We want a fighter jet shaped quadcopter for our gift range: it should look like a stealth jet on the shelf and hover like any small quad. It's for teenagers flying indoors and in the garden. We sell it and a contract maker builds it, 100,000 a year. I need it out of the factory for under 9 dollars without the remote.

It goes in a tray of 310 x 310 x 50 mm ready to fly, and it must stay under 70 g so it doesn't hurt anyone. The outside has to suit EN 71. I want 4.8 minutes of hover per charge, and at 3.5 V, when the cell is nearly flat, it must still pull 1.2 times its own weight. It will hit walls and drop a metre onto a floor, so plan for that. Keep 4 mm of air under the body so it takes off from a short carpet. Lights along the wings should show pairing and a low cell. It pairs with our 2.4 GHz remote out to 20 m. It also uses our spare cell, which people must be able to swap without tools: 3.7 V, 350 mAh, 35C, 35 x 18 x 7.5 mm, 8.2 g, with a keyed two-pole plug at 2.0 mm pitch.

The maker is a general toy factory. It does stamping, blow moulding, board assembly, thermoforming, injection moulding, wire forming, die cutting, turning, painting and foam moulding, and buys motors, switches and hardware from the usual suppliers. Two stock limits to know: sheet for thermoforming comes from 0.3 mm up, and the foam moulder runs one bead grade, 150 g/L.

## Design

Positions are from the middle of the rotor cross: x runs aft, y to the right. Drawing heights start 5 mm above the floor.

**What the brief asks of the lift**

A 70 g limit and 1.2 times the weight mean up to 84 g of thrust at 3.5 V. Every gram saved helps both hover time and climb. The worst structural loads come from falls and assembly, since each rotor pulls only about 0.26 N.

**1. Four rotors inside a jet's outline**

The rotors stand in a plus: front and rear at 47.5 mm, sides at 42.5 mm, so neighbours are √(47.5² + 42.5²) = 64 mm apart. An X of the same spacing puts the front pair at about 32 mm forward and 32 mm out. There the swept leading edge is only about 14 mm from the rotor axis, and a 45 mm duct needs 22.5 mm. Growing the outline to the 310 mm limit gives about 21 mm, so the duct still breaks through the edge. The plus keeps all four ducts inside the outline.

The side rotors sit 5.8 mm lower than the front and rear ones, because the wing is thinner than the fuselage. Front and rear turn clockwise, the sides anticlockwise. Speed differences steer everything, so there are no moving control surfaces.

**2. A skin that can hit a wall**

- A 1 mm injection-moulded shell has roughly 440 cm² of skin: 440 x 0.1 x 1.04 = 46 g. Too heavy.
- A 0.3 mm thermoformed skin is light but creases at the first knock.
- Bead foam is soft and springs back, but solid at 150 g/L it weighs 45 g and takes the aircraft to 87 g, more than the 82 g of thrust at 3.5 V.

So the airframe is bead foam, pocketed from below to a 3 mm shell of 20 g. A rib stays under each wing, and the nose is left solid because it takes the knocks and balances the tail. All pockets and ducts draw downwards, so the lower half of the foam mould forms them.

**3. Motors the price allows**

Brushless motors need six transistors each, 24 in all. Brushed ones need four in all, and the cost aim settles it. The motor is a bought 7 x 16 mm coreless type with a 1 mm shaft, and the propeller is pressed straight onto it.

| Per rotor | Needs (estimate) | Motor gives |
|---|---|---|
| Hover, 29,800 rpm | 0.72 mN m | 0.75 rated |
| Full throttle at 3.7 V, 36,000 rpm | 1.05 mN m | 1.3 peak |
| Full throttle on a fresh cell, about 39,000 rpm | 1.05 x 106 / 89 = 1.25 mN m | 1.3 peak |

The propellers are 41 mm across and leave 2 mm to the duct wall, since foam cannot be trusted to tenths. Estimated thrust of the four is 106 g on a full cell, before the cap in section 9, and 82 g at 3.5 V.

The skin lies up to 4 mm below the blades' tops round the outer half of each side duct, and some 2 mm below them on both flanks of the front duct and behind the rear one. There a hand or the floor would meet the blades first. So five ABS rims, 1 mm thick and glued into seats at the ducts' edges, stand 1 mm above the blades.

**4. One frame carries the rotors' forces, not the foam**

Separate motor mounts glued into foam would leave the rotor axes to the foam's accuracy. Instead one ABS moulding holds the hub, four arms and four motor collars.

- Each arm is a channel 4 wide and 4.5 deep, open below, with the motor leads inside.
- A 1.4 mm gusset ties it over the hub. Beyond the gusset and wide root the section modulus is about 9 mm³, at 22 mm from the motor.
- Full thrust gives 0.26 x 22 / 9 = 0.6 MPa.
- The can is pushed up against a lip, which takes the thrust. The bore is 7.16 mm with four ribs that grip the 7.0 mm can, and two barbs close 0.25 mm under its rim.

Four posts rise through the foam to a top plate. Its cups stop on the posts, so the screws crush the foam columns by a fixed 0.5 mm however hard they are driven.

**5. Cell, balance and landing in one place**

The cell lies under the board. Its middle is 10 mm forward, which moves the centre of mass 8.2 x 10 / 62 = 1.3 mm forward and brings it close to the rotor cross. This also leaves finger room at the plug.

A flat ABS holder closes the hub. A PP door hangs on its front tongue and latches at the rear, so no tool is needed. Four hollow legs on the door carry a landing past the pouch: the front pair into the hub's corners, the rear pair through the 1 mm holder, 5 mm ahead of its rear screws, which a drop test must prove. Soft feet finish them.

**6. Board, leads and lights**

One board carries the controller, gyro, radio and four motor switches.

- Motor leads run along the arm roofs, pinched between two ribs so that a pull does not reach the brushes. They end in 3 A plugs; the controller limits each motor to 2.7 A and the total to 9 A.
- An LED bar lies under each smoke-tinted leading-edge strip. Its leads enter through arches in the hub wall.
- The antenna is a quarter-wave wire that leaves through another arch, between two ducts.
- The slide switch cuts only the regulator and gate drive. Unplugging the cell isolates everything.

**7. How each piece is made at 100,000 a year**

- Injection moulding, ABS: frame, holder, top plate, canopy, intake panels, edge strips, duct rims. Walls are mostly 1 to 1.4 mm, and the frame's deep walls have draft.
- Injection moulding, PP: propellers and cell door, which must flex.
- Injection moulding, TPE: feet.
- Bead foam moulding: airframe and exhaust nozzles.
- Die cutting: foam cell pad, PET insulating sheet.
- Wire forming: copper antenna. Board assembly: FR4 flight board.
- Bought: motors, cell, plugs and sockets, switch, LED bars, ten 1.4 mm tapping screws.

**8. Order of assembly**

1. Solder sockets, cell header, antenna and switch to the board, and screw it into the upturned frame.
2. Push in the motors, lay their leads in the arms and plug them in.
3. Glue canopy, intakes, nozzles and duct rims to the airframe; stick in the LED bars and glue the strips over them.
4. Lower the airframe over the frame, add the top plate and drive four screws.
5. Plug in the lamps. Stick the sheet to the holder, hook the holder on and drive its four screws.
6. Press on the propellers with each motor backed from below.
7. Press the pad and feet into the door. Lay in the cell, plug it in, hook the door over the tongue and swing it shut.

For service, with the door and cell out, four screws and two hooks free the holder and open the way to the board. A new airframe needs the holder off, the lamp plugs out and the four top screws undone.

**9. Check against the brief**

| Target | Verdict |
|---|---|
| 310 x 310 x 50 mm | Met: about 280 x 280 x 45 |
| Under 70 g | Met: 62 g in the stock foam, with the duct rims |
| 4.8 min hover | Missed: the rims lift the hover current from 4.5 A to about 4.5 x 62 / 61 = 4.6 A, and 0.9 x 0.35 Ah / 4.6 A = 4.1 min |
| 1.2 x weight at 3.5 V | 82 / 62 = 1.32 by estimate; to be tested |
| 4 mm under the body | Met: 5 mm at the side motors' prongs, the lowest point apart from the legs |
| Our cell, no tools | The cell fits: 18 + 2 x 0.4 = 18.8 mm of width in the door, and a keyed 2.0 mm header. The swap by hand isn't shown; latch force to be tested |
| Wall hits, 1 m drop | Not shown: a flat drop brings 0.062 x 9.81 x 1 = 0.61 J, or about 240 N if only the feet's 2.5 mm gave. The holder at the rear legs and the arms must be worked out for that and thickened if they fall short; then to be tested |
| EN 71 | To be tested |
| 20 m range, our remote | To be tested |
| Wing lights | Fitted; signals to be tested with the firmware |
| Under 9 dollars | Not costed; brushed motors, direct drive and a single board serve it. Parts, moulding and labour must be added up before the moulds are cut |
| Indoors and garden | Steady hover, light wind and damp grass to be tested |
| 100,000 a year | Every made piece uses a process the maker has; cavities and cycle times still to be worked out |

Still open before release:

- The 4.8 min need 53 g, which a solid airframe of 40 g/L foam would give without the duct rims. The maker does not run that grade, and the model that follows keeps the stock foam. Buying that grade is the first remedy for hover time. It breaks the stock limit, so a question for the buyer before the foam mould is cut: may the maker bring it in, or is 4.1 min enough? In that grade the airframe weighs 45 x 40 / 150 = 12 g solid and 20 x 40 / 150 = 5 g pocketed, so shallow pockets must save the 1.3 g of the rims to reach the 4.8 min, which a flight has to prove.
- Hover uses 96% of the motor's rated torque and reaches all of it at 62 x 0.75 / 0.722 = 64 g. That leaves about 3 g for the duct rims, so they run only where the skin is low: two long and three short ones weigh about (2 x 0.40 + 3 x 0.14) x 1.04 = 1.3 g. The torque is an estimate, so the motors' heat after a full charge of hover must be measured. If they run too hot, the aircraft must get lighter or take a larger motor.
- Full throttle on a fresh cell would draw an estimated 10.7 A. That is above the cell plug's 9 A continuous rating but under its 15 A peak. Held for long it could overheat the plug, so the controller caps the total at 9 A, which leaves about 106 x 9 / 10.7 = 89 g of thrust. The plug's heat must still be measured.
- Pressing on a propeller takes an estimated 23 to 48 N. Even 23 x 22 / 9 = 56 MPa is more than ABS bears, so an owner fitting a spare must also hold the motor from below, and a leaflet in the box, still to be written, must say so.
- The ducts have no grilles. The rims keep a flat hand or floor off the blades, but a finger can still reach in. Finger contact and upside-down landings need testing before release: a finger that enters a duct from above or below must come out unhurt. If it doesn't, the ducts need grilles, which aren't in the model yet and count towards the 64 g above.

design.py (build123d, millimetres) builds the pieces and their assembly, and ends with product, the parts list, where each made piece names the folder of its shop programs. Its other words: bodies: what moves as one, the first standing still; joins: how the copies of a body hold; joints: a tree, each at 0 in the pose drawn; holds_by: the pair that keeps a setting, or hand, or load; flexible: thin and springy; stops: copies that meet at the end of a range; cables: drawn only; order: each copy with the way it comes from, and how far; show: about six seconds of the product at work; yearly: how many are made in a year; spec: the ratings, loads, sizes and flows of such a product; turn: leaves its place by turning; drives: what moves each axis; balances: it walks, flies, swims or balances; tolerances: datums, sizes and fits that matter, by piece. Part 1 of 2:

FILE: design.py
"""J-50 foam jet quadcopter. x runs from nose to tail, y to the right wing; the origin lies under the rotor cross."""
import functools
import math
from bisect import bisect
from itertools import accumulate

from build123d import *


# ---------------------------------------------------------------- rotors
LONG_ARM, SHORT_ARM = 47.5, 42.5        # rotor axis from the middle: front and rear, sides
LONG_TOP, SHORT_TOP = 25.3, 19.5        # top of the motor tubes
ROTORS = {                              # heading of the arm, reach, top of the tube, blade angle at rest
    "front": (180, LONG_ARM, LONG_TOP, 89),
    "rear": (0, LONG_ARM, LONG_TOP, 50),
    "left": (-90, SHORT_ARM, SHORT_TOP, -52),
    "right": (90, SHORT_ARM, SHORT_TOP, -29),
}
DUCT_D = 45
WALL, DRAFT = 1, 1                      # mouldings
STANCE = 5                              # heights count from the ends of the side motors' prongs; the feet reach this much lower

# ---------------------------------------------------------------- airframe
CHINE = 20                              # height of the fuselage's widest line
FUSELAGE = [                            # x, half width, belly, back, fullness above and below (2 is an ellipse)
    (-160, 1.2, 19, 23, 2, 2), (-159, 3.2, 17.8, 25.6, 2.2, 2), (-156, 5.7, 16, 28.3, 2.3, 2), (-152, 7.8, 14.5, 30.3, 2.3, 2),
    (-144, 10.6, 12.5, 33, 2.3, 2.2), (-127, 15.4, 10, 36.8, 2.1, 2.4), (-111, 19.6, 8.3, 39, 2, 2.5), (-98, 23, 7.3, 39.4, 1.9, 2.5),
    (-86, 26.4, 7, 37.4, 1.6, 2.6), (-74, 29.8, 7, 35.2, 1.5, 2.6), (-56, 35.2, 7, 34, 1.5, 2.6), (-37, 43, 7, 35.3, 1.45, 2),
    (-21, 50, 7, 35, 1.5, 1.4), (0, 48, 7, 34.2, 2, 1.5), (29, 46.5, 7.5, 34.6, 2.5, 1.8), (60, 47, 11, 35.2, 2.7, 2),
    (78, 47, 13, 34, 3, 2.2), (94, 47, 14.5, 31.8, 3.2, 2.4), (110, 47, 16, 28, 3.2, 2.5), (124, 47, 17.3, 23, 3.2, 2.5),
]
WING = [                                # y, leading edge, trailing edge, underside, widest line, crest, top of the trailing edge
    (20, -63, 120, 15, 19.6, 25, 22), (28.5, -55, 120, 15, 19.6, 25, 22), (70, -12.3, 58.5, 14.6, 18, 24.5, 21.8),
    (131, 50.7, 77.8, 13.4, 15.8, 19.2, 18.2), (135.5, 55.3, 77.3, 13.4, 15.7, 18.7, 17.9),
    (138.3, 58.2, 75.6, 13.4, 15.6, 18.3, 17.7), (139.6, 60, 73.3, 13.7, 15.6, 17.8, 17.3), (140.2, 61.8, 70.8, 14.4, 15.6, 16.9, 16.6),
]
FLAP_X, FLAP_IN, FLAP_OUT, GROOVE_W, GROOVE_DEPTH = 45.5, 45.8, 71, 1.4, 0.9     # mock elevon
MARK_AT, MARK_D, MARK_W, MARK_DEPTH = (4.5, -72), 6, 0.8, 0.3   # ring that the mould's filler leaves on the left wing
BAY_X, BAY_Y, TAIL_ROUND, BOOM_ROUND = 73, 22.2, 4, 3
BAY = [(BAY_X, BAY_Y), (104, BAY_Y), (119.2, 24.8), (119.6, 32), (130, 32)]   # engine bay and the tips of the tail booms
VALLEY_R, VALLEY_X, VALLEY_Z, VALLEY_SLOPE = 20, 4, 34.3, 4
STINGER = [(70, 3.6, 17, 29.8), (85, 4, 17, 29.6), (100, 3.9, 16.4, 28.2), (108, 3.4, 16.4, 26.8), (113.5, 2.8, 16.8, 25.2)]
POD_Y, POD_Z, POD_TILT = 13, 22.6, 5
POD_R, POD_END_R, POD_LONG, COLLAR_R, COLLAR_LONG = 10.6, 9.9, 14, 9.4, 3
SPIGOT_D, SPIGOT_LONG = 9, 4            # carries the nozzle
NOZZLE_R, NOZZLE_END_R, NOZZLE_LONG, NOZZLE_RIBS = 8.7, 7.4, 15, 16
CANOPY_X, CANOPY_Z, CANOPY_TILT, CANOPY_SKIRT = -148.5, 29.4, 7, 2
CANOPY = [(0, 0.8, 0.2), (5, 3.7, 1.4), (11, 6, 2.7), (22, 8.7, 3.5), (35, 10.3, 3.3), (48, 10.8, 2.4)]   # along, half width, crown
CANOPY_BOW, CANOPY_PEGS, CANOPY_BORDER = 10.5, (16, 39), 1
INTAKE_AT, INTAKE_LEAN = (-73, 22, 27), 31
INTAKE_LONG, INTAKE_WIDE, INTAKE_POINT, INTAKE_T, INTAKE_SEAM = 13.5, 6.5, 3, 1.1, 0.8
STRIP = [(-56.5, 35.8, 22.6), (-44.6, 39.7, 20.9), (57.5, 138.6, 16.9)]   # outer top corner: root, kink, tip
STRIP_WIDE, STRIP_HIGH, STRIP_T, STRIP_RISE, STRIP_PEGS = 4.5, 3.6, 1, 1.3, (0.025, 0.955)
LAMP_FROM, LAMP_LONG, LAMP_WIDE, LAMP_T, LAMP_IN = 14, 115, 2.2, 0.8, 2.6   # LED bar under each strip: from the kink, and in from the edge
SHELL, WING_RIM, COLUMN_D = 3, (7.5, 4), 8.5
FLANK_LAND, POD_LAND = 14.3, 17.5       # the pocketed flanks and pods end in flat lands at these heights
SPAR = [(16, 55), (39, 113)]            # rib under each wing, across the notch of the trailing edge
NOSE_PLUG = -133                        # the nose is solid up to here: it takes knocks and balances the tail
FOAM_SQUEEZE = 0.5                      # the screws crush the four columns by this much
PEG_D, PEG_LONG = 1.6, 2.4              # pegs of the trim in the foam
SIDE_RIM, BODY_RIM = (21.2, 5.5, -5), (28.5, 4, 14.5)   # duct rims, 1 higher than the blades: foot, height, and where the arc starts, outward from the rotor axis
BODY_RIMS_AT = [("front", -100), ("front", 100), ("rear", 0)]   # where the fuselage lies lower than the blades
RIM_R, RIM_T, RIM_PLAY = DUCT_D / 2 + 0.1, 1, 0.1

# ---------------------------------------------------------------- top plate
PLATE_LONG, PLATE_WIDE, PLATE_R, PLATE_T, PLATE_TOP = 48, 28.5, 5, 1.3, 34.5
WINDOW_LONG, WINDOW_WIDE, PLATE_CROWN = 34, 15, 1
PLATE_LINES, CROWN_LINES = (-8, 0, 8), (-3, 3)   # panel lines across the long bars and the front one
POST_X, POST_Y, POST_D, POST_TOP = 20.2, 10, 3.4, 30.6
CUP_D, CUP_BORE, CUP_FLOOR, CUP_SKIRT = 5.2, 3.1, 1, 0.8
SCREW_D, SCREW_HEAD, PILOT_D, CLEAR_D = 1.4, 2.7, 1.1, 1.6
POSTS = [(i * POST_X, j * POST_Y) for i in (-1, 1) for j in (-1, 1)]

# ---------------------------------------------------------------- frame
HUB_LONG, HUB_WIDE, HUB_R, HUB_RIM, HUB_TOP = 46, 33, 2.5, 12, 24.5
HUB_WALL, CEILING_T = 1.3, 1.1
ARCH_X, ARCH_W, ARCH_TOP = 14.5, 5, 19.8   # four vents in the side walls, clear of the arms; the lamp leads and the antenna pass through them
HUB_SCOOP = 26.3                        # the hub's ends follow the ducts at this radius
FOAM_PLAY = 0.3
SPRUE_POST_D = 3                        # the frame is filled through this post
ARM_TOP, ARM_DEEP, ARM_WIDE, ARM_SLOT = 20.5, 4.5, 4, 1.6
ROOT_WIDE, ROOT_LONG, EAR_OUT, EAR_D, EAR_SPAN = 5.5, 4, 8, 2.6, 7.5
PINCH, PINCH_D, PINCH_LEAN = 1, 1.2, 0.05   # two ribs close in towards the channel's roof, where they squeeze the pair of leads
SPINE_T, SPINE_TOP, GUSSET_OUT = 1.4, 28.5, 4   # a gusset on each arm runs on over the hub to the opposite arm
KNEE_FLAT, KNEE_LONG = 3.6, 8.5         # a rib inside the hub backs each gusset, and the board rests on it
TUBE_R, TUBE_LONG, TUBE_LIP_D = 4.5, 9.3, 4.2
TUBE_BORE = 7.16                        # clear of the 7 mm can
GUIDE_RIBS, GUIDE_W, GUIDE_GRIP = (-155, -25, 25, 155), 0.8, 0.03   # two pairs of ribs grip the can by springing the tube oval
TUBE_RIB_W, TUBE_RIB_OUT, TUBE_RIB_DOWN = 4.1, 5.5, 4
PRONG_W, PRONG_IN, PRONG_REACH = 1.8, 4.3, 19.5   # two prongs stand off the can and end this far under the tube's top
BARB, BARB_LONG, BARB_PLAY = 0.35, 1.4, 0.25      # their barbs close under the can's rim
BOSS_D = 3.2
HOLDER_SCREWS = [(i * 20.2, j * 13.7) for i in (-1, 1) for j in (-1, 1)]   # the front pair backs the door's strap, the rear pair its latch
VENTS = [(i * 10, j * 6.2) for i in (-1, 1) for j in (-1, 1)]
VENT_LONG, VENT_WIDE = 14, 7
HOOK_X, HOOK_W, HOOK_Z, HOOK_HIGH, HOOK_CATCH = 6.9, 3.2, 18.6, 1.8, 0.45
HOOK_PLAY = 0.25                        # between a hook and its sill
TAB_W, TAB_T, TAB_FROM = 7.4, 1.2, 5
ANTENNA_Z, ANTENNA_TURN = 15, 42        # the wire leaves the right wall and turns aft between two ducts
ANTENNA_D, ANTENNA_BEND, ANTENNA_END = 0.5, 2, 22

# ---------------------------------------------------------------- motor and propeller
MOTOR_D, MOTOR_LONG, SHAFT_D, SHAFT_OUT = 7, 16, 1, 5.5
CAN_LONG, CAP_D = 14.8, 6.2
PROP_HUB_D, PROP_HUB_HIGH, PROP_GAP = 3.7, 5.6, 0.6
PROP_BORE, PROP_LAND, PROP_GUIDE = 0.95, 2.3, 1.04   # the land is pressed onto the shaft, with the motor backed from below; a wider mouth guides the shaft
PROP_BORE_BAND = 0.03                   # the land is held to this, plus or minus
PROP_GRIP = SHAFT_OUT - WALL - PROP_GAP   # the shaft bottoms in the hub, which so stays clear of the tube
BLADE = [                               # radius, chord, pitch angle, thickness, height in the hub
    (0.9, 2.5, 36, 1, 3.6), (4, 4.7, 30, 0.9, 3.7), (7.5, 6.8, 23, 0.85, 3.8), (11, 7.6, 19, 0.85, 3.9),
    (14.5, 7.5, 16, 0.8, 4.1), (17.5, 6.7, 14, 0.8, 4.4), (20.4, 5.1, 12.5, 0.8, 4.7),
]
BLADE_EDGE = 0.7                        # blunt edges, so that the blade fills

# ---------------------------------------------------------------- electrics
BOARD_LONG, BOARD_WIDE, BOARD_T, BOARD_R, BOARD_TOP = 35, 29, 0.8, 1.5, 21
BOARD_SCREWS = [(s * 9.4, s * 11.8) for s in (-1, 1)]
BOARD_RESTS = [(-15.5, 12.5), (-15.5, -12.5), (15.5, -12.5)]
SIDE_SOCKET = 11.2
SOCKETS = {"front": (-14.2, 0), "rear": (13.4, -5), "left": (0, -SIDE_SOCKET), "right": (0, SIDE_SOCKET)}   # their leads leave towards the arms
SOCKET_BACK, SOCKET_FRONT, SOCKET_WIDE, SOCKET_HIGH, SOCKET_WALL, SOCKET_PITCH = 2, 2.5, 4.2, 1.4, 0.4, 1.2   # Molex Pico-EZmate 78171-0002
PLUG_HIGH, PLUG_GRIP, PLUG_LEADS = 1.55, 0.04, 1.1
JACK_X, JACK_LONG, JACK_WIDE, JACK_HIGH, JACK_PITCH, JACK_PIN = 13, 10, 4.4, 7.6, 2, 1   # upright two-pole 2.0 mm cell header
CELL_PLUG_WIDE, CELL_PLUG_HIGH, CELL_PLUG_IN, CELL_PLUG_OUT, CONTACT_D = 3, 5.2, 5.5, 4.5, 1.5
SWITCH_AT, SWITCH_LONG, SWITCH_WIDE, SWITCH_HIGH, SWITCH_PITCH, SWITCH_PIN = (-7.4, 12.5), 8.6, 3.7, 4, 2.54, 0.6
LEVER_W, LEVER_LONG, LEVER_TRAVEL = 2, 12, 2
PIN_PLAY, ANTENNA_HOLE = 0.2, (ARCH_X, 12.5)
MOTOR_LEAD, CELL_LEAD, LAMP_LEAD = 0.6, 1.2, 0.5

# ---------------------------------------------------------------- cell, holder and door
CELL_LONG, CELL_WIDE, CELL_T, CELL_PLAY = 35, 18, 7.5, 0.4   # the pack: a pouch of 33 and its taped protection board
CELL_FRONT = -27.5                      # this balances the aircraft on its rotor cross, and leaves fingers room round the plug
FENCE_LONG, FENCE_T, FENCE_HIGH, STOP_W = 5, 1, 2.5, 10   # ribs beside the cell, and between it and the header
HOLDER_WINDOWS, HOLDER_WINDOW = (-13, 0), (11, 15)
HOLDER_VENTS, HOLDER_VENT = [(-10, -12.8), (-0.5, -12.8), (0.5, 12.8)], (7.5, 3)   # air for the board, beside the door
SHEET_T, SHEET_LONG, SHEET_WIDE, SHEET_R = 0.1, 27, 18, 1
SCREW_PAD = 0.4
DOOR_WALL, DOOR_REAR = 0.8, 17.9
PAD_LONG, PAD_WIDE, PAD_T, PAD_SQUEEZE, PAD_R = 26, 12, 3, 0.8, 2
PAD_RIM, PAD_GRIP = 0.9, 0.3           # the pad is pressed into a rim on the door's floor
TONGUE_W, STRAP_T, STRAP_FROM = 6, 1.2, 7   # the door hangs on a tongue of the holder
LATCH_W, LATCH_T, LATCH_CATCH, LATCH_SLIT, LATCH_ROOT = 5.4, 1.4, 0.8, 1, 5   # a thumb pushes it forward to let go: 4 N, 0.9% strain
LEG_D, LEG_XS, LEG_Y = 5.8, (HOLDER_SCREWS[1][0], 15.1), HOLDER_SCREWS[1][1]   # the front legs stand over the holder's front screws, the rear legs ahead of its rear ones
LEGS = [(x, s * LEG_Y) for x in LEG_XS for s in (-1, 1)]
FOOT_D, FOOT_HIGH, FOOT_NECK, FOOT_BARB = 5.2, 2.5, 2.6, 0.5

CEILING = HUB_TOP - CEILING_T
BOARD_FACE = BOARD_TOP - BOARD_T        # the side with the parts looks down
DOOR_TOP = HUB_RIM - WALL               # the holder's underside
CELL_Z, CELL_REAR, BAY_HALF = DOOR_TOP - CELL_T, CELL_FRONT + CELL_LONG, CELL_WIDE / 2 + CELL_PLAY
DOOR_FLOOR = CELL_Z - PAD_T + PAD_SQUEEZE
LEG_END = FOOT_HIGH - STANCE
LEAN = math.tan(math.radians(DRAFT))
UP = (Align.CENTER, Align.CENTER, Align.MIN)
RAISED = Pos(0, 0, STANCE)


# ================================================================ shapes that several pieces use
def outline(points):
    return Face(Wire.make_polygon(points))


def frustum(x0, x1, y0, y1, z0, z1, lean=LEAN):
    """A block with draft: x0 to x1 by y0 to y1 at z0, and narrower by lean towards z1."""
    high, up = abs(z1 - z0), z1 > z0
    d, at = lean * high, Plane((x0, y1 if up else y0, z0), x_dir=(1, 0, 0), z_dir=(0, -1 if up else 1, 0))
    return Solid.make_wedge(x1 - x0, high, y1 - y0, d, d, x1 - x0 - d, y1 - y0 - d, at)


def pin(x, y, d, z0, z1, lean=LEAN):
    """A round pin with draft: d across at z0, and narrower by lean towards z1."""
    high, at = abs(z1 - z0), Plane((x, y, z0), x_dir=(1, 1, 0), z_dir=(0, 0, z1 - z0))
    return Solid.make_cone(d / 2, d / 2 - lean * high, high, at) if lean else Solid.make_cylinder(d / 2, high, at)


def both_sides(shape):
    return [shape, shape.mirror(Plane.XZ)]


def rotor_xy(name):
    heading, reach = ROTORS[name][:2]
    return round(reach * math.cos(math.radians(heading)), 6), round(reach * math.sin(math.radians(heading)), 6)


# ================================================================ airframe
def flank(x, half, high, power):
    """Half a superellipse across x, from chine to chine."""
    turns = [k * math.pi / 200 for k in range(201)]
    fine = [Vector(x, half * math.copysign(abs(math.cos(t)) ** (2 / power), math.cos(t)), CHINE + high * round(math.sin(t), 9) ** (2 / power)) for t in turns]
    run = [0, *accumulate((b - a).length for a, b in zip(fine, fine[1:]))]
    spots = [(bisect(run, s := run[-1] * k / 12) - 1, s) for k in range(1, 12)]
    points = [fine[0], *(fine[i] + (fine[i + 1] - fine[i]) * ((s - run[i]) / (run[i + 1] - run[i])) for i, s in spots), fine[-1]]
    ways = [Vector(0, -0.15 * abs(high), way * high).normalized() * (run[-1] / 14) for way in (1, -1)]
    return Edge.make_spline(points, ways, parameters=list(range(13)), scale=False)


def hull_section(x, half, belly, back, above, below):
    """The fuselage across x: two superellipses that meet at the chine."""
    return Face(Wire([flank(x, half, back - CHINE, above), flank(x, half, belly - CHINE, below)]))


def hollow_section(x, half, belly, back, above, below):
    """The room under the back, open below."""
    inset = SHELL * max(1, 2 ** (1 / above - 0.5))      # a lean section needs more, to keep the wall on its flanks
    y = half - inset - 0.4
    walls = Wire.make_polygon([(x, -y, CHINE), (x, -y - 0.6, 0), (x, y + 0.6, 0), (x, y, CHINE)], close=False)
    return Face(Wire([flank(x, y, back - CHINE - inset, above), *walls.edges()]))


def evenly(rows, count):
    """Rows at even steps, on curves that pass through the given ones without overshoot."""
    steps = [math.hypot(b[0] - a[0], 2 * (b[1] - a[1])) ** 0.7 for a, b in zip(rows, rows[1:])]
    rates = [[(v - u) / h for u, v in zip(a, b)] for a, b, h in zip(rows, rows[1:], steps)]
    slopes = [rates[0], *([2 * p * q / (p + q) if p * q > 0 else 0 for p, q in zip(a, b)] for a, b in zip(rates, rates[1:])), rates[-1]]
    for i in range(count):
        s, k = i * sum(steps) / (count - 1), 0
        while k < len(steps) - 1 and s > steps[k]:
            s, k = s - steps[k], k + 1
        t, h = s / steps[k], steps[k]
        yield [(1 + 2 * t) * (1 - t) ** 2 * a + t * (1 - t) ** 2 * h * p + t * t * (3 - 2 * t) * b + t * t * (t - 1) * h * q
               for a, b, p, q in zip(rows[k], rows[k + 1], slopes[k], slopes[k + 1])]


def wing_section(y, front, rear, under, mid, crest, tail_top):
    """A thick aerofoil with a round nose and a blunt, rounded trailing edge."""
    chord, edge = rear - front, 2.2
    middle, tail_under = front + 0.5 * chord, max(under + 0.2, mid - 2.2)
    curves = []
    for high, tail in ((crest, tail_top), (under, tail_under)):
        curves += [[(front, mid), (front + 0.2, mid + 0.4 * (high - mid)), (front + min(0.25 * chord, 22), high), (middle, high)],
                   [(middle, high), (middle + 0.2 * chord, high), (rear - edge, tail)],
                   [(rear - edge, tail), (rear - 0.2, tail + 0.1 * (mid - tail)), (rear, mid)]]
    return Face(Wire([Edge.make_bezier(*[(x, y, z) for x, z in curve]) for curve in curves]))


def stinger():
    with BuildPart() as part:
        for x, half, under, top in STINGER:
            with BuildSketch(Plane.YZ.offset(x)):
                with Locations((0, (top + under) / 2)):
                    RectangleRounded(2 * half, top - under, 0.7 * half)
        loft()
        fillet(part.faces().sort_by(Axis.X)[-1].edges(), 1)
    return part.part


def strip_loft(profile, past=0):
    """A body along the right leading edge; profile: (inward, up) from the strip's outer top corner."""
    root, kink, tip = (Vector(*p) for p in STRIP)
    inward = [Vector((b - a).Y, -(b - a).X).normalized() for a, b in ((root, kink), (kink, tip))]
    across = [inward[0], (inward[0] + inward[1]) / (1 + inward[0].dot(inward[1])), Vector(1 / inward[1].X, 0)]
    places = [root + (root - kink).normalized() * past, kink, tip + (tip - kink).normalized() * past]
    return Solid.make_loft([Wire.make_polygon([p + way * u + Vector(0, 0, z) for u, z in profile]) for p, way in zip(places, across)], ruled=True)


def strip_end(profile, play):
    """The flange that turns round the wing tip."""
    return strip_loft(profile, play) & frustum(0, 100, STRIP[-1][1] - STRIP_T - play, 150, 0, 40, 0)


def strip_pegs(play=0):
    kink, tip = (Vector(*p) for p in STRIP[1:])
    inward = Vector((tip - kink).Y, -(tip - kink).X).normalized()
    spots = [kink + (tip - kink) * f + inward * 3.2 for f in STRIP_PEGS]
    return [pin(p.X, p.Y, PEG_D + play, p.Z + 0.45, p.Z - PEG_LONG + 0.4 - play, 0) for p in spots]


def edge_place(side):
    """On the outer top corner of a strip, where its LED bar starts: x runs to the wing tip."""
    kink, tip = (Vector(x, side * y, z) for x, y, z in STRIP[1:])
    along = (tip - kink).normalized()
    return Plane(kink + along * LAMP_FROM, x_dir=along, z_dir=along.cross(Vector(-along.Y, along.X))).location


def lamp_place(side):
    """The bed of an LED bar, parallel to the strip's sloping top."""
    slope = (STRIP_RISE - 0.3) / (STRIP_WIDE - STRIP_T)
    under = 0.3 - STRIP_T + slope * (LAMP_IN - STRIP_T)
    return edge_place(side) * Location((0, -side * LAMP_IN, under - LAMP_T - 0.25), (-side * math.degrees(math.atan(slope)), 0, 0))


def plate_loft(low, high, reach=PLATE_LONG / 2 + 2):
    """A slab that follows the back: crowned at the front bar, dished at the rear one."""
    sections = []
    for x in (-reach, reach):
        crown, edges = -0.2 - PLATE_CROWN * x / POST_X, []
        for z in (low, high):
            edges += [Edge.make_line((x, s * PLATE_WIDE, z), (x, s * 7, z)) for s in (-1, 1)]
            edges.append(Edge.make_spline([(x, -7, z), (x, 0, z + crown), (x, 7, z)], [(0, 7, 0), (0, 7, 0)], parameters=[0, 1, 2], scale=False))
        edges += [Edge.make_line((x, s * PLATE_WIDE, low), (x, s * PLATE_WIDE, high)) for s in (-1, 1)]
        sections.append(Wire(edges))
    return Solid.make_loft(sections, ruled=True)


def canopy_plan(border):
    side = [(x, half + border) for x, half, _ in CANOPY]
    side[0], side[-1] = (-border, CANOPY[0][1] + 0.2), (side[-1][0] + border, side[-1][1])
    with BuildSketch() as plan:
        with BuildLine():
            right, left = Spline(*side), Spline(*[(x, -y) for x, y in side])
            Line(right @ 0, left @ 0)
            Line(right @ 1, left @ 1)
        make_face()
    return plan.sketch.face()


def intake_plan(border):
    x, y = INTAKE_LONG / 2 + border, INTAKE_WIDE / 2 + border
    return outline([(x, -y, 0), (x, y, 0), (INTAKE_POINT - x, y, 0), (-x - 0.4 * border, 0, 0), (INTAKE_POINT - x, -y, 0)])


CANOPY_PLACE = Location((CANOPY_X, 0, CANOPY_Z), (0, -CANOPY_TILT, 0))
POD_PLACES = [Location((BAY_X, s * POD_Y, POD_Z), (0, 90 + POD_TILT, 0)) for s in (-1, 1)]
NOZZLE_PLACES = [place * Pos(0, 0, POD_LONG + COLLAR_LONG) for place in POD_PLACES]
INTAKE_PLACES = [Location((INTAKE_AT[0], s * INTAKE_AT[1], INTAKE_AT[2]), (-s * INTAKE_LEAN, 0, 0)) * Rot(0, -4, 0) for s in (-1, 1)]
SIDE_RIM_PLACES = [Location((*rotor_xy(name), SIDE_RIM[0]), (0, 0, ROTORS[name][0])) for name in ("left", "right")]
BODY_RIM_PLACES = [Location((*rotor_xy(name), BODY_RIM[0]), (0, 0, turn)) for name, turn in BODY_RIMS_AT]


@functools.cache
def plain_wing():
    with BuildPart() as part:
        loft([wing_section(*row) for row in WING], ruled=True)
    return part.part


def flap_lines(grow, depth):
    """What the grooves round the right mock elevon take from the wing, made wider by grow."""
    wide = GROOVE_W + 2 * grow
    with BuildPart() as part:
        with BuildSketch(Plane.XY.offset(CHINE - 3 * grow)):
            with Locations((FLAP_X - grow, FLAP_IN - grow)):
                Rectangle(wide, FLAP_OUT - FLAP_IN + wide / 2, align=Align.MIN)
                Rectangle(45, wide, align=Align.MIN)
            with Locations((FLAP_X - grow, FLAP_OUT - wide / 2)):
                Rectangle(20, wide, align=Align.MIN)
        extrude(amount=12)
        add(Pos(0.3, 0, -depth) * plain_wing(), mode=Mode.SUBTRACT)
    return part.part


@functools.cache
def wing():
    with BuildPart() as part:
        add(plain_wing())
        add(flap_lines(0, GROOVE_DEPTH), mode=Mode.SUBTRACT)
    return part.part


def filler_mark():
    with BuildPart() as part:
        with BuildSketch(Plane.XY.offset(CHINE)):
            with Locations(MARK_AT):
                Circle(MARK_D / 2)
                Circle(MARK_D / 2 - MARK_W, mode=Mode.SUBTRACT)
        extrude(amount=8)
        add(Pos(0, 0, -MARK_DEPTH) * plain_wing().mirror(Plane.XZ), mode=Mode.SUBTRACT)
    return part.part


@functools.cache
def pod():
    """An engine pod along z, with the collar and the spigot for its nozzle."""
    seat = POD_LONG + COLLAR_LONG
    with BuildPart() as part:
        with BuildSketch(Plane.XZ):
            Polygon((0, -3), (POD_R - 0.9, -3), (POD_R - 0.9, 0.6), (POD_R, 1.2), (POD_END_R, POD_LONG), (COLLAR_R, POD_LONG + 0.4), (COLLAR_R - 0.1, seat),
                    (SPIGOT_D / 2, seat), (SPIGOT_D / 2 - 0.4, seat + SPIGOT_LONG), (0, seat + SPIGOT_LONG), align=None)
        revolve(axis=Axis.Z)
    return part.part


def tail_plane():
    """Square to the trailing edge of the right tail boom, at the notch; x points aft and outward."""
    (boom_y, _, boom_x), (notch_y, _, notch_x) = WING[1][:3], WING[2][:3]
    edge = Vector(boom_x - notch_x, boom_y - notch_y).normalized()
    return Plane((notch_x, notch_y, CHINE), x_dir=(-edge.Y, edge.X, 0), z_dir=edge * -1)


@functools.cache
def skin():
    """The airframe's outside, without ducts and pockets."""
    notch_x = WING[2][2]
    with BuildPart() as bevel:          # the back falls to the trailing edge in a round bevel
        with BuildSketch(tail_plane()):
            with BuildLine():
                arc = ThreePointArc((-9, 16), (-1, -0.5), (-6.5, -12))
                Polyline(arc @ 1, (45, -12), (45, 16), arc @ 0)
            make_face()
        extrude(amount=-100)
    with BuildPart() as part:
        loft([hull_section(*row) for row in evenly(FUSELAGE, 30)])
        add(both_sides(bevel.part), mode=Mode.SUBTRACT)
        fillet([e for e in part.edges() if e.center().X > notch_x + 30 and 30 < e.length < 60 and abs(e.center().Y) > BAY_Y and e.center().Z > CHINE + 2], TAIL_ROUND)
        add(both_sides(wing()))
        add(filler_mark(), mode=Mode.SUBTRACT)
        # valley along the spine, engine bay, stinger and pods
        with Locations(Location((VALLEY_X, 0, VALLEY_Z + VALLEY_R), (0, 90 + VALLEY_SLOPE, 0))):
            Cylinder(VALLEY_R, 180, rotation=(0, 0, 180), mode=Mode.SUBTRACT)
        with BuildSketch() as bay:
            Polygon(*[(x, -y) for x, y in BAY], *BAY[::-1], align=None)
            fillet(bay.vertices().filter_by(lambda v: BAY[1][0] - 1 < v.X < BAY[2][0] + 0.1), BOOM_ROUND)
        extrude(amount=45, mode=Mode.SUBTRACT)
        add(stinger())
        add([place * pod() for place in POD_PLACES])
        # seats of the trim
        extrude(CANOPY_PLACE * canopy_plan(CANOPY_BORDER), amount=12, dir=(0, 0, 1), mode=Mode.SUBTRACT)
        for x in CANOPY_PEGS:
            add(CANOPY_PLACE * pin(x, 0, PEG_D, 1, -SHELL - 0.6, 0), mode=Mode.SUBTRACT)
        for place in INTAKE_PLACES:
            extrude(place * Pos(0, 0, -SHELL) * intake_plan(0.1), amount=SHELL + 0.5, dir=Plane(place).z_dir)
            extrude(place * intake_plan(INTAKE_SEAM), amount=4, dir=Plane(place).z_dir, mode=Mode.SUBTRACT)
            add(place * pin(0, 0, PEG_D + 0.1, 1, -SHELL - 0.8, 0), mode=Mode.SUBTRACT)
        add(both_sides(strip_loft([(0.5, 0.1), (4.8, 0.9), (7, -STRIP_HIGH + 0.6), (0.5, -STRIP_HIGH + 0.1)], -0.3)))
        rebate = [(-2, -STRIP_HIGH - 1), (STRIP_T, -STRIP_HIGH - 1), (STRIP_T, 0.3 - STRIP_T), (STRIP_WIDE + 0.1, STRIP_RISE - STRIP_T), (STRIP_WIDE + 0.4, 7), (-2, 7)]
        add(both_sides(strip_loft(rebate, 0.2)), mode=Mode.SUBTRACT)
        add(both_sides(strip_end([(-1, -STRIP_HIGH - 1), (-1, 5), (STRIP_WIDE + 0.2, 5), (STRIP_WIDE + 0.2, -STRIP_HIGH - 1)], 0.1)), mode=Mode.SUBTRACT)
        add([hole for peg in strip_pegs(0.1) for hole in both_sides(peg)], mode=Mode.SUBTRACT)
        half = LAMP_WIDE / 2 + 0.2      # bed of the LED bar, and the notch for its leads
        add(both_sides(lamp_place(1) * frustum(-1, LAMP_LONG + 0.5, -half, half + 1, 0, 3, -0.3)), mode=Mode.SUBTRACT)
        add(both_sides(edge_place(1) * frustum(-3.2, 0, -LAMP_IN - half, 2, 3, -7, 0)), mode=Mode.SUBTRACT)
        add(plate_seat(), mode=Mode.SUBTRACT)
    return part.part


def plate_seat():
    with BuildPart() as seat:
        with BuildSketch(Plane.XY.offset(POST_TOP)):
            RectangleRounded(PLATE_LONG + 0.4, PLATE_WIDE + 0.4, PLATE_R + 0.2)
            RectangleRounded(WINDOW_LONG - 0.4, WINDOW_WIDE - 0.4, 1.3, mode=Mode.SUBTRACT)
        extrude(amount=8)
        add(plate_loft(PLATE_TOP - PLATE_T, PLATE_TOP + 6), mode=Mode.INTERSECT)
        add([pin(x, y, CUP_D + 0.3, PLATE_TOP + 1, POST_TOP - CUP_SKIRT - 0.2) for x, y in POSTS])
    return seat.part


def wing_hollow():
    """The pocket in the right wing, between the rims of its two edges."""
    (y0, front0, rear0), (y1, front1, rear1), (y2, front2, rear2) = (row[:3] for row in WING[1:4])
    lead, trail = WING_RIM
    lead *= math.hypot(y2 - y1, front2 - front1) / (y2 - y1)
    with BuildPart() as part:
        with BuildSketch():
            Polygon((front0 + lead + 4, y0 + 4), (rear0 - 16, y0 + 4), (rear1 - trail - 1, y1 - 1), (rear2 - trail - 2, y2 - 5), (front2 + lead - 5, y2 - 5), align=None)
        extrude(amount=30, taper=DRAFT)
        add(Pos(0, 0, -SHELL) * plain_wing(), mode=Mode.INTERSECT)
        add(flap_lines(1.2, SHELL + GROOVE_DEPTH), mode=Mode.SUBTRACT)
        root, tip = (Vector(p) for p in SPAR)
        add(Plane(root, x_dir=tip - root, z_dir=(0, 0, 1)) * frustum(0, (tip - root).length, -SHELL / 2, SHELL / 2, 12, 30, -LEAN), mode=Mode.SUBTRACT)
    return part.part


def pod_hollow():
    r = POD_END_R - SHELL
    with BuildPart() as part:
        with BuildSketch(Plane.YZ.offset(BAY_X + 0.5)):
            with BuildLine():
                arc = ThreePointArc((POD_Y - r, POD_Z - 1), (POD_Y, POD_Z + r - 1), (POD_Y + r, POD_Z - 1))
                Polyline(arc @ 1, (POD_Y + r + 0.5, 0), (POD_Y - r - 0.5, 0), arc @ 0)
            make_face()
        extrude(amount=POD_LONG)
        add(frustum(BAY_X - 1, BAY_X + POD_LONG + 1, STINGER[1][1] + 0.3, BAY_Y - 0.1, POD_LAND, 0, 0))
        add(frustum(BAY_X + 0.5, BAY_X + POD_LONG - 0.5, 0, 40, 0, 40), mode=Mode.INTERSECT)
    return part.part


@functools.cache
def hollows():
    """The pockets of the underside: they leave one wall under the back and round ducts, bay and seats."""
    with BuildPart() as tail:
        with BuildSketch(tail_plane()):
            Polygon((-4.2, 22), (45, 22), (45, -16), (-13.5, -16), (-6.4, -6), (-4.6, 0), align=None)
        extrude(amount=-100)
    with BuildPart() as part:
        loft([hollow_section(*row) for row in list(evenly(FUSELAGE, 30))[4:-1]])
        add(frustum(NOSE_PLUG - 1, -DUCT_D / 2, -55, 55, FLANK_LAND, 1, 0))
        add(frustum(NOSE_PLUG, 130, -60, 60, -1, 50, 0.04), mode=Mode.INTERSECT)
        add(both_sides(tail.part), mode=Mode.SUBTRACT)
        add(both_sides(wing_hollow()))
        with Locations(Location((VALLEY_X, 0, VALLEY_Z + VALLEY_R), (0, 90 + VALLEY_SLOPE, 0))):
            Cylinder(VALLEY_R + SHELL, 180, rotation=(0, 0, 180), mode=Mode.SUBTRACT)
        add(frustum(BAY_X - SHELL - 0.4, 140, -BAY_Y - SHELL - 0.4, BAY_Y + SHELL + 0.4, 40, -1, 0.012), mode=Mode.SUBTRACT)
        add(frustum(BAY_X - 2.5 * SHELL, BAY_X, -BAY_Y + SHELL, BAY_Y - SHELL, 40, -1, 0.012), mode=Mode.SUBTRACT)
        add([pin(*rotor_xy(name), DUCT_D + 2 * SHELL + 1, 42, -2, 0.012) for name in ROTORS], mode=Mode.SUBTRACT)
        add(frustum(-PLATE_LONG / 2 - 2, PLATE_LONG / 2 + 2, -PLATE_WIDE / 2 - 2, PLATE_WIDE / 2 + 2, PLATE_TOP - PLATE_T - SHELL, 42, -1), mode=Mode.SUBTRACT)
        extrude(CANOPY_PLACE * Pos(0, 0, -SHELL) * canopy_plan(CANOPY_BORDER + 2), amount=15, dir=(0, 0, 1), mode=Mode.SUBTRACT)
        for place in INTAKE_PLACES:
            extrude(place * Pos(0, 0, -SHELL - 0.3) * intake_plan(INTAKE_SEAM + 1.7), amount=10, dir=(0, 0, 1), mode=Mode.SUBTRACT)
        add(both_sides(strip_loft([(-2, -STRIP_HIGH), (WING_RIM[0] - 0.5, -STRIP_HIGH), (WING_RIM[0], 12), (-2, 12)], 2)), mode=Mode.SUBTRACT)
        add([pin(x, y, COLUMN_D, HUB_TOP - FOAM_SQUEEZE, 40, -LEAN) for x, y in POSTS], mode=Mode.SUBTRACT)
        add(both_sides(pod_hollow()))
    return part.part


@functools.cache
def belly_pockets():
    """Ducts, and the rooms of frame and cell: all are drawn from below."""
    lean, top = math.tan(math.radians(1.2)), ARM_TOP + FOAM_PLAY
    with BuildPart() as part:
        add(hub_block(-FOAM_PLAY, -1, HUB_TOP - FOAM_SQUEEZE))
        add([pin(*rotor_xy(name), DUCT_D + 0.8, -1, 42, 0.012) for name in ROTORS])
        add([pin(x, y, POST_D + 0.6, HUB_TOP - 1, POST_TOP) for x, y in POSTS])
        add(pin(0, 0, SPRUE_POST_D + 0.3, HUB_TOP - 1, POST_TOP + 0.2))
        half = ROOT_WIDE / 2 + 0.9
        add(frustum(-LONG_ARM, LONG_ARM, -half, half, -1, top, lean))
        add(frustum(-half, HOOK_X + TAB_W / 2 + 0.9, -SHORT_ARM, SHORT_ARM, -1, top, lean))
        add([turn * spine(reach, top, 0.6) for turn, reach, top in arm_places()])
        add(frustum(-LONG_ARM, LEG_XS[0], -HUB_WIDE / 2 - 0.9, HUB_WIDE / 2 + 0.9, -1, HUB_RIM + 0.5, lean))   # the door swings here
        add(frustum(0, LONG_ARM - 8, -HUB_WIDE / 2 + 1.2, HUB_WIDE / 2 - 1.2, -1, DOOR_TOP, lean))             # fingers reach latch and plug
    return part.part


def rim_seat(start):
    """What a rim takes from the edge of its duct; it is open above."""
    with BuildPart() as part:
        add(pin(0, 0, 2 * (RIM_R + RIM_T + RIM_PLAY), 0, 15, -LEAN))
        add(frustum(start - RIM_PLAY, 40, -40, 40, 0, 15, -LEAN), mode=Mode.INTERSECT)
    return part.part


def make_airframe():
    with BuildPart() as part:
        add(skin())
        add(belly_pockets(), mode=Mode.SUBTRACT)
        add(hollows(), mode=Mode.SUBTRACT)
        add([place * rim_seat(SIDE_RIM[2]) for place in SIDE_RIM_PLACES], mode=Mode.SUBTRACT)
        add([place * rim_seat(BODY_RIM[2]) for place in BODY_RIM_PLACES], mode=Mode.SUBTRACT)
    return part.part


# ================================================================ trim
def canopy_section(x, half, crown, inset=0):
    """A low arch on a skirt; with inset, the room under it."""
    y, low, eave = half - inset, -inset, CANOPY_SKIRT - 0.7 * inset
    arch = Edge.make_three_point_arc((x, y, eave), (x, 0, CANOPY_SKIRT + crown - inset), (x, -y, eave))
    return Face(Wire([arch, *Wire.make_polygon([(x, -y, eave), (x, -y, low), (x, y, low), (x, y, eave)], close=False).edges()]))


@functools.cache
def canopy_room():
    with BuildPart() as room:
        loft([canopy_section(*row, 1) for row in list(evenly(CANOPY, 12))[1:]])
        split(bisect_by=Plane.YZ.offset(CANOPY[-1][0] - 1), keep=Keep.BOTTOM)
    return room.part


def make_canopy():
    with BuildPart() as part:
        loft([canopy_section(*row) for row in evenly(CANOPY, 12)])
        add(canopy_room(), mode=Mode.SUBTRACT)
        # the windscreen's bow
        bow = [canopy_section(CANOPY_BOW + dx, CANOPY[2][1] - 0.25 + 0.3 * dx, CANOPY[2][2] + 0.35 + 0.15 * dx) for dx in (-0.5, 0.5)]
        add(Solid.make_loft([face.outer_wire() for face in bow]).cut(canopy_room()))
        for x in CANOPY_PEGS:
            add(pin(x, 0, PEG_D, CANOPY_SKIRT + 2.5, -PEG_LONG))
    return part.part


def make_intake():
    with BuildPart() as part:
        extrude(intake_plan(0), amount=INTAKE_T, dir=(0, 0, 1))
        chamfer(part.faces().sort_by(Axis.Z)[-1].edges(), 0.3)
        add(pin(0, 0, PEG_D, 0, -PEG_LONG))
    return part.part


def duct_rim(high, start):
    """An arc that lifts the edge of a duct above the blades; x points outward from the rotor axis."""
    out = RIM_R + RIM_T
    with BuildPart() as part:
        with BuildSketch(Plane.XZ):
            Polygon((RIM_R, 0), (out, 0), (out - 0.1, high - 0.3), (out - 0.35, high), (RIM_R + 0.35, high), (RIM_R + 0.1, high - 0.3), align=None)
        revolve(axis=Axis.Z)
        add(frustum(start, 40, -40, 40, -1, high + 1), mode=Mode.INTERSECT)
    return part.part


def make_side_rim():
    return duct_rim(*SIDE_RIM[1:])


def make_body_rim():
    return duct_rim(*BODY_RIM[1:])


def make_nozzle():
    end, bore = NOZZLE_LONG, SPIGOT_D / 2 + 0.05
    with BuildPart() as part:
        with BuildSketch(Plane.XZ):
            Polygon((bore, 0), (NOZZLE_R, 0), (NOZZLE_END_R + 0.04, end - 0.4), (NOZZLE_END_R - 0.4, end), (NOZZLE_END_R - 1.2, end), (NOZZLE_END_R - 1.7, end - 0.8),
                    (0, end - 0.8), (0, end - 4.2), (bore - 0.1 * (end - 4.2), end - 4.2), align=None)
        revolve(axis=Axis.Z)
        root = NOZZLE_END_R - 0.5
        petal = Solid.make_loft([Wire.make_polygon([(root, -w, z), (r, -w + 0.2, z), (r, w - 0.2, z), (root, w, z)])
                                 for z, r, w in ((3, NOZZLE_R - 0.35, 1.2), (end - 2, NOZZLE_R - 0.6, 0.95))], ruled=True)
        with PolarLocations(0, NOZZLE_RIBS):
            add(petal)
    return part.part


def make_right_strip():
    with BuildPart() as part:
        add(strip_loft([(0, -STRIP_HIGH), (0.08, -0.5), (0.6, 0.15), (STRIP_WIDE, STRIP_RISE), (STRIP_WIDE, STRIP_RISE - STRIP_T), (STRIP_T, 0.3 - STRIP_T), (STRIP_T, -STRIP_HIGH)]))
        add(strip_end([(0.5, -STRIP_HIGH), (0.5, -0.5), (STRIP_WIDE, STRIP_RISE - 0.5), (STRIP_WIDE, -STRIP_HIGH)], 0))
        add(strip_pegs())
    return part.part


def make_left_strip():
    with BuildPart() as part:
        add(make_right_strip())
        mirror(about=Plane.XZ, mode=Mode.REPLACE)
    return part.part


def make_top_plate():
    with BuildPart() as part:
        with BuildSketch(Plane.XY.offset(POST_TOP)):
            RectangleRounded(PLATE_LONG, PLATE_WIDE, PLATE_R)
            RectangleRounded(WINDOW_LONG, WINDOW_WIDE, 1.5, mode=Mode.SUBTRACT)
        extrude(amount=8)
        add(plate_loft(PLATE_TOP - PLATE_T, PLATE_TOP), mode=Mode.INTERSECT)
        with Locations(*[(x, s * (PLATE_WIDE + WINDOW_WIDE) / 4, PLATE_TOP - 0.15) for x in PLATE_LINES for s in (-1, 1)]):
            Box(0.5, 8, 1, align=UP, mode=Mode.SUBTRACT)
        with BuildSketch(Plane.XY.offset(POST_TOP)):
            with Locations(*[(-(PLATE_LONG + WINDOW_LONG) / 4, y) for y in CROWN_LINES]):
                Rectangle(9, 0.5)
        lines = extrude(amount=8, mode=Mode.PRIVATE)
        add(lines & plate_loft(PLATE_TOP - 0.15, PLATE_TOP + 1), mode=Mode.SUBTRACT)
        for x, y in POSTS:              # cups that sink the screw heads and fit over the posts
            add(pin(x, y, CUP_D, PLATE_TOP - PLATE_T / 2, POST_TOP - CUP_SKIRT))
            add(pin(x, y, CUP_BORE + 0.1, PLATE_TOP + 0.1, POST_TOP + CUP_FLOOR), mode=Mode.SUBTRACT)
            add(pin(x, y, POST_D + 0.1, POST_TOP - CUP_SKIRT, POST_TOP, 0.12), mode=Mode.SUBTRACT)
            add(pin(x, y, CLEAR_D, POST_TOP - 1, PLATE_TOP, 0), mode=Mode.SUBTRACT)
    return part.part


# ================================================================ frame
def hub_block(inset, z0, z1):
    """The hub's drafted outline between two heights, inset from its outside."""
    at = lambda z: inset + LEAN * (z - HUB_RIM)
    with BuildPart() as block:
        with BuildSketch(Plane.XY.offset(z0)):
            RectangleRounded(HUB_LONG - 2 * at(z0), HUB_WIDE - 2 * at(z0), HUB_R - at(z0))
        extrude(amount=z1 - z0, taper=DRAFT)
        add([pin(s * LONG_ARM, 0, 2 * (HUB_SCOOP + at(z1 + 1)), z1 + 1, z0 - 1) for s in (-1, 1)], mode=Mode.SUBTRACT)
    return block.part


def arm_line(reach, top):
    """The arm's back, (out, z), from the hub's wall to the tube; the short arms drop to their lower tubes."""
    wall = min(reach - HUB_SCOOP, HUB_WIDE / 2) if reach == SHORT_ARM else reach - HUB_SCOOP
    return [(wall, ARM_TOP), (wall + EAR_OUT + 2, ARM_TOP), (reach - TUBE_R - 0.6, min(ARM_TOP, top - 3))]


def under_arm(reach, top, down, start, end, wide, at):
    """All that lies lower than `down` beneath the arm's back, between start and end; it is `wide` across at height `at`."""
    line = arm_line(reach, top)
    back = [(0, ARM_TOP), *line[1:], (reach, line[-1][1])]
    half = wide / 2 + LEAN * (at + 1)
    with BuildPart() as part:
        with BuildSketch(Plane.XZ):
            Polygon((0, -1), (reach, -1), *[(u, z - down) for u, z in back[::-1]], align=None)
        extrude(amount=6, both=True)
        add(frustum(start, end, -half, half, -1, ARM_TOP + 1), mode=Mode.INTERSECT)
    return part.part


def spine(reach, top, grow=0):
    """The rib along x from the hub's middle over its wall and down onto the arm; with grow, its room in the foam."""
    wall = arm_line(reach, top)[0][0]
    toe, low = wall + GUSSET_OUT + grow, ARM_TOP - 0.5
    with BuildPart() as part:
        with BuildSketch(Plane.XZ):
            Polygon((0, low), (toe, low), (toe, ARM_TOP + 0.3 + grow), (wall + 0.3 + grow, SPINE_TOP - 1.5 + grow), (wall - 2.5, SPINE_TOP + grow), (0, SPINE_TOP + grow), align=None)
        extrude(amount=3, both=True)
        add(frustum(-1, reach, -SPINE_T / 2 - grow, SPINE_T / 2 + grow, HUB_TOP, 40, 0.6 * LEAN).fuse(
            frustum(-1, reach, -SPINE_T / 2 - grow, SPINE_T / 2 + grow, HUB_TOP, 0, -0.6 * LEAN)), mode=Mode.INTERSECT)
    return part.part


def tube_core(top):
    """The bore of a motor tube with its lead-in, and the ribs left standing."""
    lip, mouth, face = top - WALL, top - TUBE_LONG, MOTOR_D / 2 - GUIDE_GRIP
    with BuildPart() as part:
        add(pin(0, 0, TUBE_BORE, lip, mouth - 0.5, -0.55 * LEAN))
        rib = Solid.make_loft([Wire.make_polygon([(face, -w, z), (face + 0.4, -w - 0.4, z), (face + 0.4, w + 0.4, z), (face, w, z)])
                               for z, w in ((top, GUIDE_W / 2), (mouth - 1, GUIDE_W / 4))], ruled=True)
        add([Rot(0, 0, turn) * rib for turn in GUIDE_RIBS], mode=Mode.SUBTRACT)
        add(pin(0, 0, MOTOR_D + 0.45, mouth, mouth + 1.2, 0.3))
    return part.part


def barb_blade(top):
    """A blade of the upper mould half: it slits the tube's top, runs down inside its two ribs and forms the faces of the barbs."""
    rim, half = top - WALL - CAN_LONG - BARB_PLAY, PRONG_W / 2 + 0.05
    with BuildPart() as part:
        add(frustum(-half, half, -PRONG_IN, PRONG_IN, rim, top + 1, -0.55 * LEAN))
        slit = half + 0.55 * LEAN * (top - TUBE_RIB_DOWN - rim)
        add(frustum(-slit, slit, -TUBE_RIB_OUT, TUBE_RIB_OUT, top - TUBE_RIB_DOWN, top + 1, -0.55 * LEAN))
    return part.part


def prong(top):
    rim, end, tip = top - WALL - CAN_LONG - BARB_PLAY, top - PRONG_REACH, MOTOR_D / 2 - BARB
    with BuildPart() as part:
        with BuildSketch(Plane.YZ):
            Polygon((tip, top), (tip, rim - 0.4), (PRONG_IN - 0.4, rim - BARB_LONG), (PRONG_IN, rim - BARB_LONG - 0.6), (PRONG_IN + 0.05, end),
                    (TUBE_RIB_OUT + 1, end), (TUBE_RIB_OUT + 1, top), align=None)
        extrude(amount=PRONG_W, both=True)
        add(frustum(-PRONG_W / 2, PRONG_W / 2, 0, TUBE_RIB_OUT, top - TUBE_LONG, end - 1, 0.55 * LEAN), mode=Mode.INTERSECT)
        add(barb_blade(top), mode=Mode.SUBTRACT)
    return part.part


@functools.cache
def arm_core(reach, top):
    """What the lower mould half forms on one arm: gate in the hub's wall, wire channel and bore of the tube."""
    wall, floor = arm_line(reach, top)[0][0], ARM_TOP - ARM_DEEP
    with BuildPart() as part:
        add(under_arm(reach, top, WALL + 0.05, wall - 3, reach - TUBE_R + 0.1, ARM_SLOT, ARM_TOP - WALL))
        add([pin(wall + EAR_OUT, s * (PINCH + PINCH_D) / 2, PINCH_D, ARM_TOP - WALL, floor, PINCH_LEAN) for s in (-1, 1)], mode=Mode.SUBTRACT)   # ribs that pinch the leads
        add(under_arm(reach, top, ARM_DEEP, wall - 3, reach - 2, ARM_WIDE + 0.3, floor))
        add(under_arm(reach, top, ARM_DEEP, wall - 3.2, wall + ROOT_LONG + 0.8, ROOT_WIDE + 0.3, floor))
        add(Pos(reach, 0, 0) * tube_core(top))
    return part.part

@functools.cache
def arm(reach, top):
    """One arm along x with its motor tube, before it is cored."""
    wall, floor, mouth = arm_line(reach, top)[0][0], ARM_TOP - ARM_DEEP, top - TUBE_LONG
    with BuildPart() as part:
        add(pin(reach, 0, 2 * TUBE_R, top, mouth, -0.8 * LEAN))
        fillet(part.edges().sort_by(Axis.Z)[-1], 0.6)
        add(frustum(reach - TUBE_RIB_W / 2, reach + TUBE_RIB_W / 2, -TUBE_RIB_OUT, TUBE_RIB_OUT, mouth, top - TUBE_RIB_DOWN, 0.55 * LEAN))
        beam = under_arm(reach, top, 0, wall - 1, reach - 2.5, ARM_WIDE, ARM_TOP).fuse(under_arm(reach, top, 0, wall - 1, wall + ROOT_LONG + 0.3, ROOT_WIDE, ARM_TOP))
        add(beam.cut(under_arm(reach, top, ARM_DEEP, 0.5, reach - 0.5, 9, floor)))
        add([pin(wall + EAR_OUT, s * (EAR_SPAN - EAR_D) / 2, EAR_D, floor, ARM_TOP - 0.8) for s in (-1, 1)])
        add(spine(reach, top))
        add(pin(reach, 0, TUBE_LIP_D, top + 1, top - 2, 0), mode=Mode.SUBTRACT)
        with Locations((reach, 0, 0)):
            add(barb_blade(top), mode=Mode.SUBTRACT)
            add(both_sides(prong(top)))
    return part.part


def arm_places():
    return [(Rot(0, 0, heading), reach, top) for heading, reach, top, _ in ROTORS.values()]


def knee(reach, top):
    wall = arm_line(reach, top)[0][0]
    with BuildPart() as part:
        with BuildSketch(Plane.XZ):
            Polygon((wall, BOARD_TOP), (wall, HUB_TOP), (wall - KNEE_LONG, HUB_TOP), (wall - KNEE_LONG, CEILING), (wall - KNEE_FLAT, BOARD_TOP), align=None)
        extrude(amount=SPINE_T / 2, both=True)
    return part.part


@functools.cache
def hub_core():
    """The room in the hub, with bosses and rests left standing, and the arches in its side walls."""
    with BuildPart() as part:
        add(hub_block(HUB_WALL, -1, CEILING))
        fillet(part.faces().sort_by(Axis.Z)[-1].edges(), 0.4)
        add([pin(x, y, BOSS_D, BOARD_TOP, CEILING + 1, -LEAN) for x, y in BOARD_SCREWS], mode=Mode.SUBTRACT)
        add([pin(x, y, 1.6, BOARD_TOP, CEILING + 1, -LEAN) for x, y in BOARD_RESTS], mode=Mode.SUBTRACT)
        add([turn * knee(reach, top) for turn, reach, top in arm_places()], mode=Mode.SUBTRACT)
        for x, y in HOLDER_SCREWS:
            x0, x1 = sorted((x - math.copysign(BOSS_D / 2, x), math.copysign(HUB_LONG, x)))
            y0, y1 = sorted((y - math.copysign(BOSS_D / 2, y), math.copysign(HUB_WIDE, y)))
            add(frustum(x0, x1, y0, y1, HUB_RIM, CEILING + 1, -LEAN), mode=Mode.SUBTRACT)
        with GridLocations(2 * ARCH_X, HUB_WIDE - 1, 2, 2):
            add(frustum(-ARCH_W / 2, ARCH_W / 2, -1.3, 1.3, ARCH_TOP, -1, -LEAN))
        add([pin(x, y, PILOT_D + 0.06, HUB_RIM - 1, HUB_RIM + 4.8, 0.6 * LEAN) for x, y in HOLDER_SCREWS])
        add([pin(x, y, PILOT_D + 0.06, BOARD_TOP - 1, HUB_TOP + 0.5, 0.6 * LEAN) for x, y in BOARD_SCREWS])
    return part.part


def hub_slots():
    """Slots for the holder's hooks, and vents in the ceiling: the upper mould half forms them."""
    half = HOOK_W / 2 + 0.3
    slots = both_sides(frustum(HOOK_X - half, HOOK_X + half, HUB_WIDE / 2 - 2, HUB_WIDE / 2 + 1, HOOK_Z, HUB_TOP + 1, -LEAN))
    with BuildPart() as vents:
        with BuildSketch(Plane.XY.offset(CEILING)):
            with Locations(*VENTS):
                RectangleRounded(VENT_LONG, VENT_WIDE, 2)
        extrude(amount=2)
    return [*slots, *vents.part.solids()]


def make_frame():
    with BuildPart() as part:
        add(hub_block(0, HUB_RIM, HUB_TOP))
        add([turn * arm(reach, top) for turn, reach, top in arm_places()])
        add([pin(x, y, POST_D, HUB_TOP - 0.5, POST_TOP) for x, y in POSTS])
        add(pin(0, 0, SPRUE_POST_D, HUB_TOP - 0.5, POST_TOP))
        add(hub_core(), mode=Mode.SUBTRACT)
        add([turn * arm_core(reach, top) for turn, reach, top in arm_places()], mode=Mode.SUBTRACT)
        add(hub_slots(), mode=Mode.SUBTRACT)
        add([pin(x, y, PILOT_D + 0.05, POST_TOP, POST_TOP - 5, 0.6 * LEAN) for x, y in POSTS], mode=Mode.SUBTRACT)
        add([pin(x, y, 1.7, HUB_TOP + 0.1, HUB_RIM + 5.8, 0.015) for x, y in HOLDER_SCREWS], mode=Mode.SUBTRACT)   # cored, so that the corner does not sink
    return part.part


# ================================================================ propellers
def blade_edges(r, chord, angle, hand):
    """Leading and trailing edge of a section, (y, z) about its middle. hand: 1 turns anticlockwise from above."""
    y, z = chord / 2 * math.cos(math.radians(angle)), chord / 2 * math.sin(math.radians(angle))
    return (hand * y, z), (-hand * y, -z)


def blade_section(r, chord, angle, thick, high, hand):
    (y0, z0), (y1, z1) = blade_edges(r, chord, angle, hand)
    slant = 2 * math.cos(math.radians(angle))
    land, half, camber = BLADE_EDGE / slant, thick / slant, 0.03 * chord
    upper = Edge.make_bezier((r, y0, high + z0 + land), (r, 0, high + 2 * (camber + half) - land), (r, y1, high + z1 + land))
    lower = Edge.make_bezier((r, y1, high + z1 - land), (r, 0, high + 2 * (camber - half) + land), (r, y0, high + z0 - land))
    return Face(Wire([upper, Edge.make_line(upper @ 1, lower @ 0), lower, Edge.make_line(lower @ 1, upper @ 0)]))


def propeller(hand):
    with BuildPart() as blade:
        loft([blade_section(*row, hand) for row in BLADE])
    with BuildPart() as part:
        Cylinder(PROP_HUB_D / 2, PROP_HUB_HIGH, rotation=(0, 0, 90), align=UP)
        fillet(part.edges().sort_by(Axis.Z)[-1], 0.9)
        with PolarLocations(0, 2):
            add(blade.part)
        Cylinder(PROP_BORE / 2, PROP_GRIP, align=UP, mode=Mode.SUBTRACT)
        Cylinder(PROP_GUIDE / 2, PROP_GRIP - PROP_LAND, align=UP, mode=Mode.SUBTRACT)
        Cone(PROP_BORE / 2 + 0.3, PROP_BORE / 2 - 0.1, 0.4, align=UP, mode=Mode.SUBTRACT)
    return part.part


def make_black_propeller():
    return propeller(-1)


def make_orange_propeller():
    return propeller(1)


# ================================================================ cell holder and door
SILL = HUB_WIDE / 2 - LEAN * (HOOK_Z - HUB_RIM)
DOOR_FRONT, DOOR_BOTTOM = CELL_FRONT - CELL_PLAY, DOOR_FLOOR - DOOR_WALL
FLARE = LEAN * (HUB_RIM - DOOR_FLOOR)                       # the door is this much wider all round where it meets the holder
STRAP_X, STRAP_Z = DOOR_FRONT - DOOR_WALL - FLARE - 0.05, HUB_RIM + 0.1   # the door swings about this edge of its strap
LATCH_X = DOOR_REAR + LATCH_T + FLARE + 0.05                # the holder's edge that the latch catches on
SHEET_X, PAD_X = sum(HOLDER_WINDOWS) / 2, CELL_FRONT + CELL_LONG / 2


def hook_windows():
    """Room for the blades of the lower mould half that form the undersides of the hooks."""
    half = HOOK_W / 2 + 0.1
    return both_sides(frustum(HOOK_X - half, HOOK_X + half, SILL - HOOK_CATCH - 0.2, HUB_WIDE / 2 + 0.25, HOOK_Z + HOOK_PLAY, 0, -0.6 * LEAN))
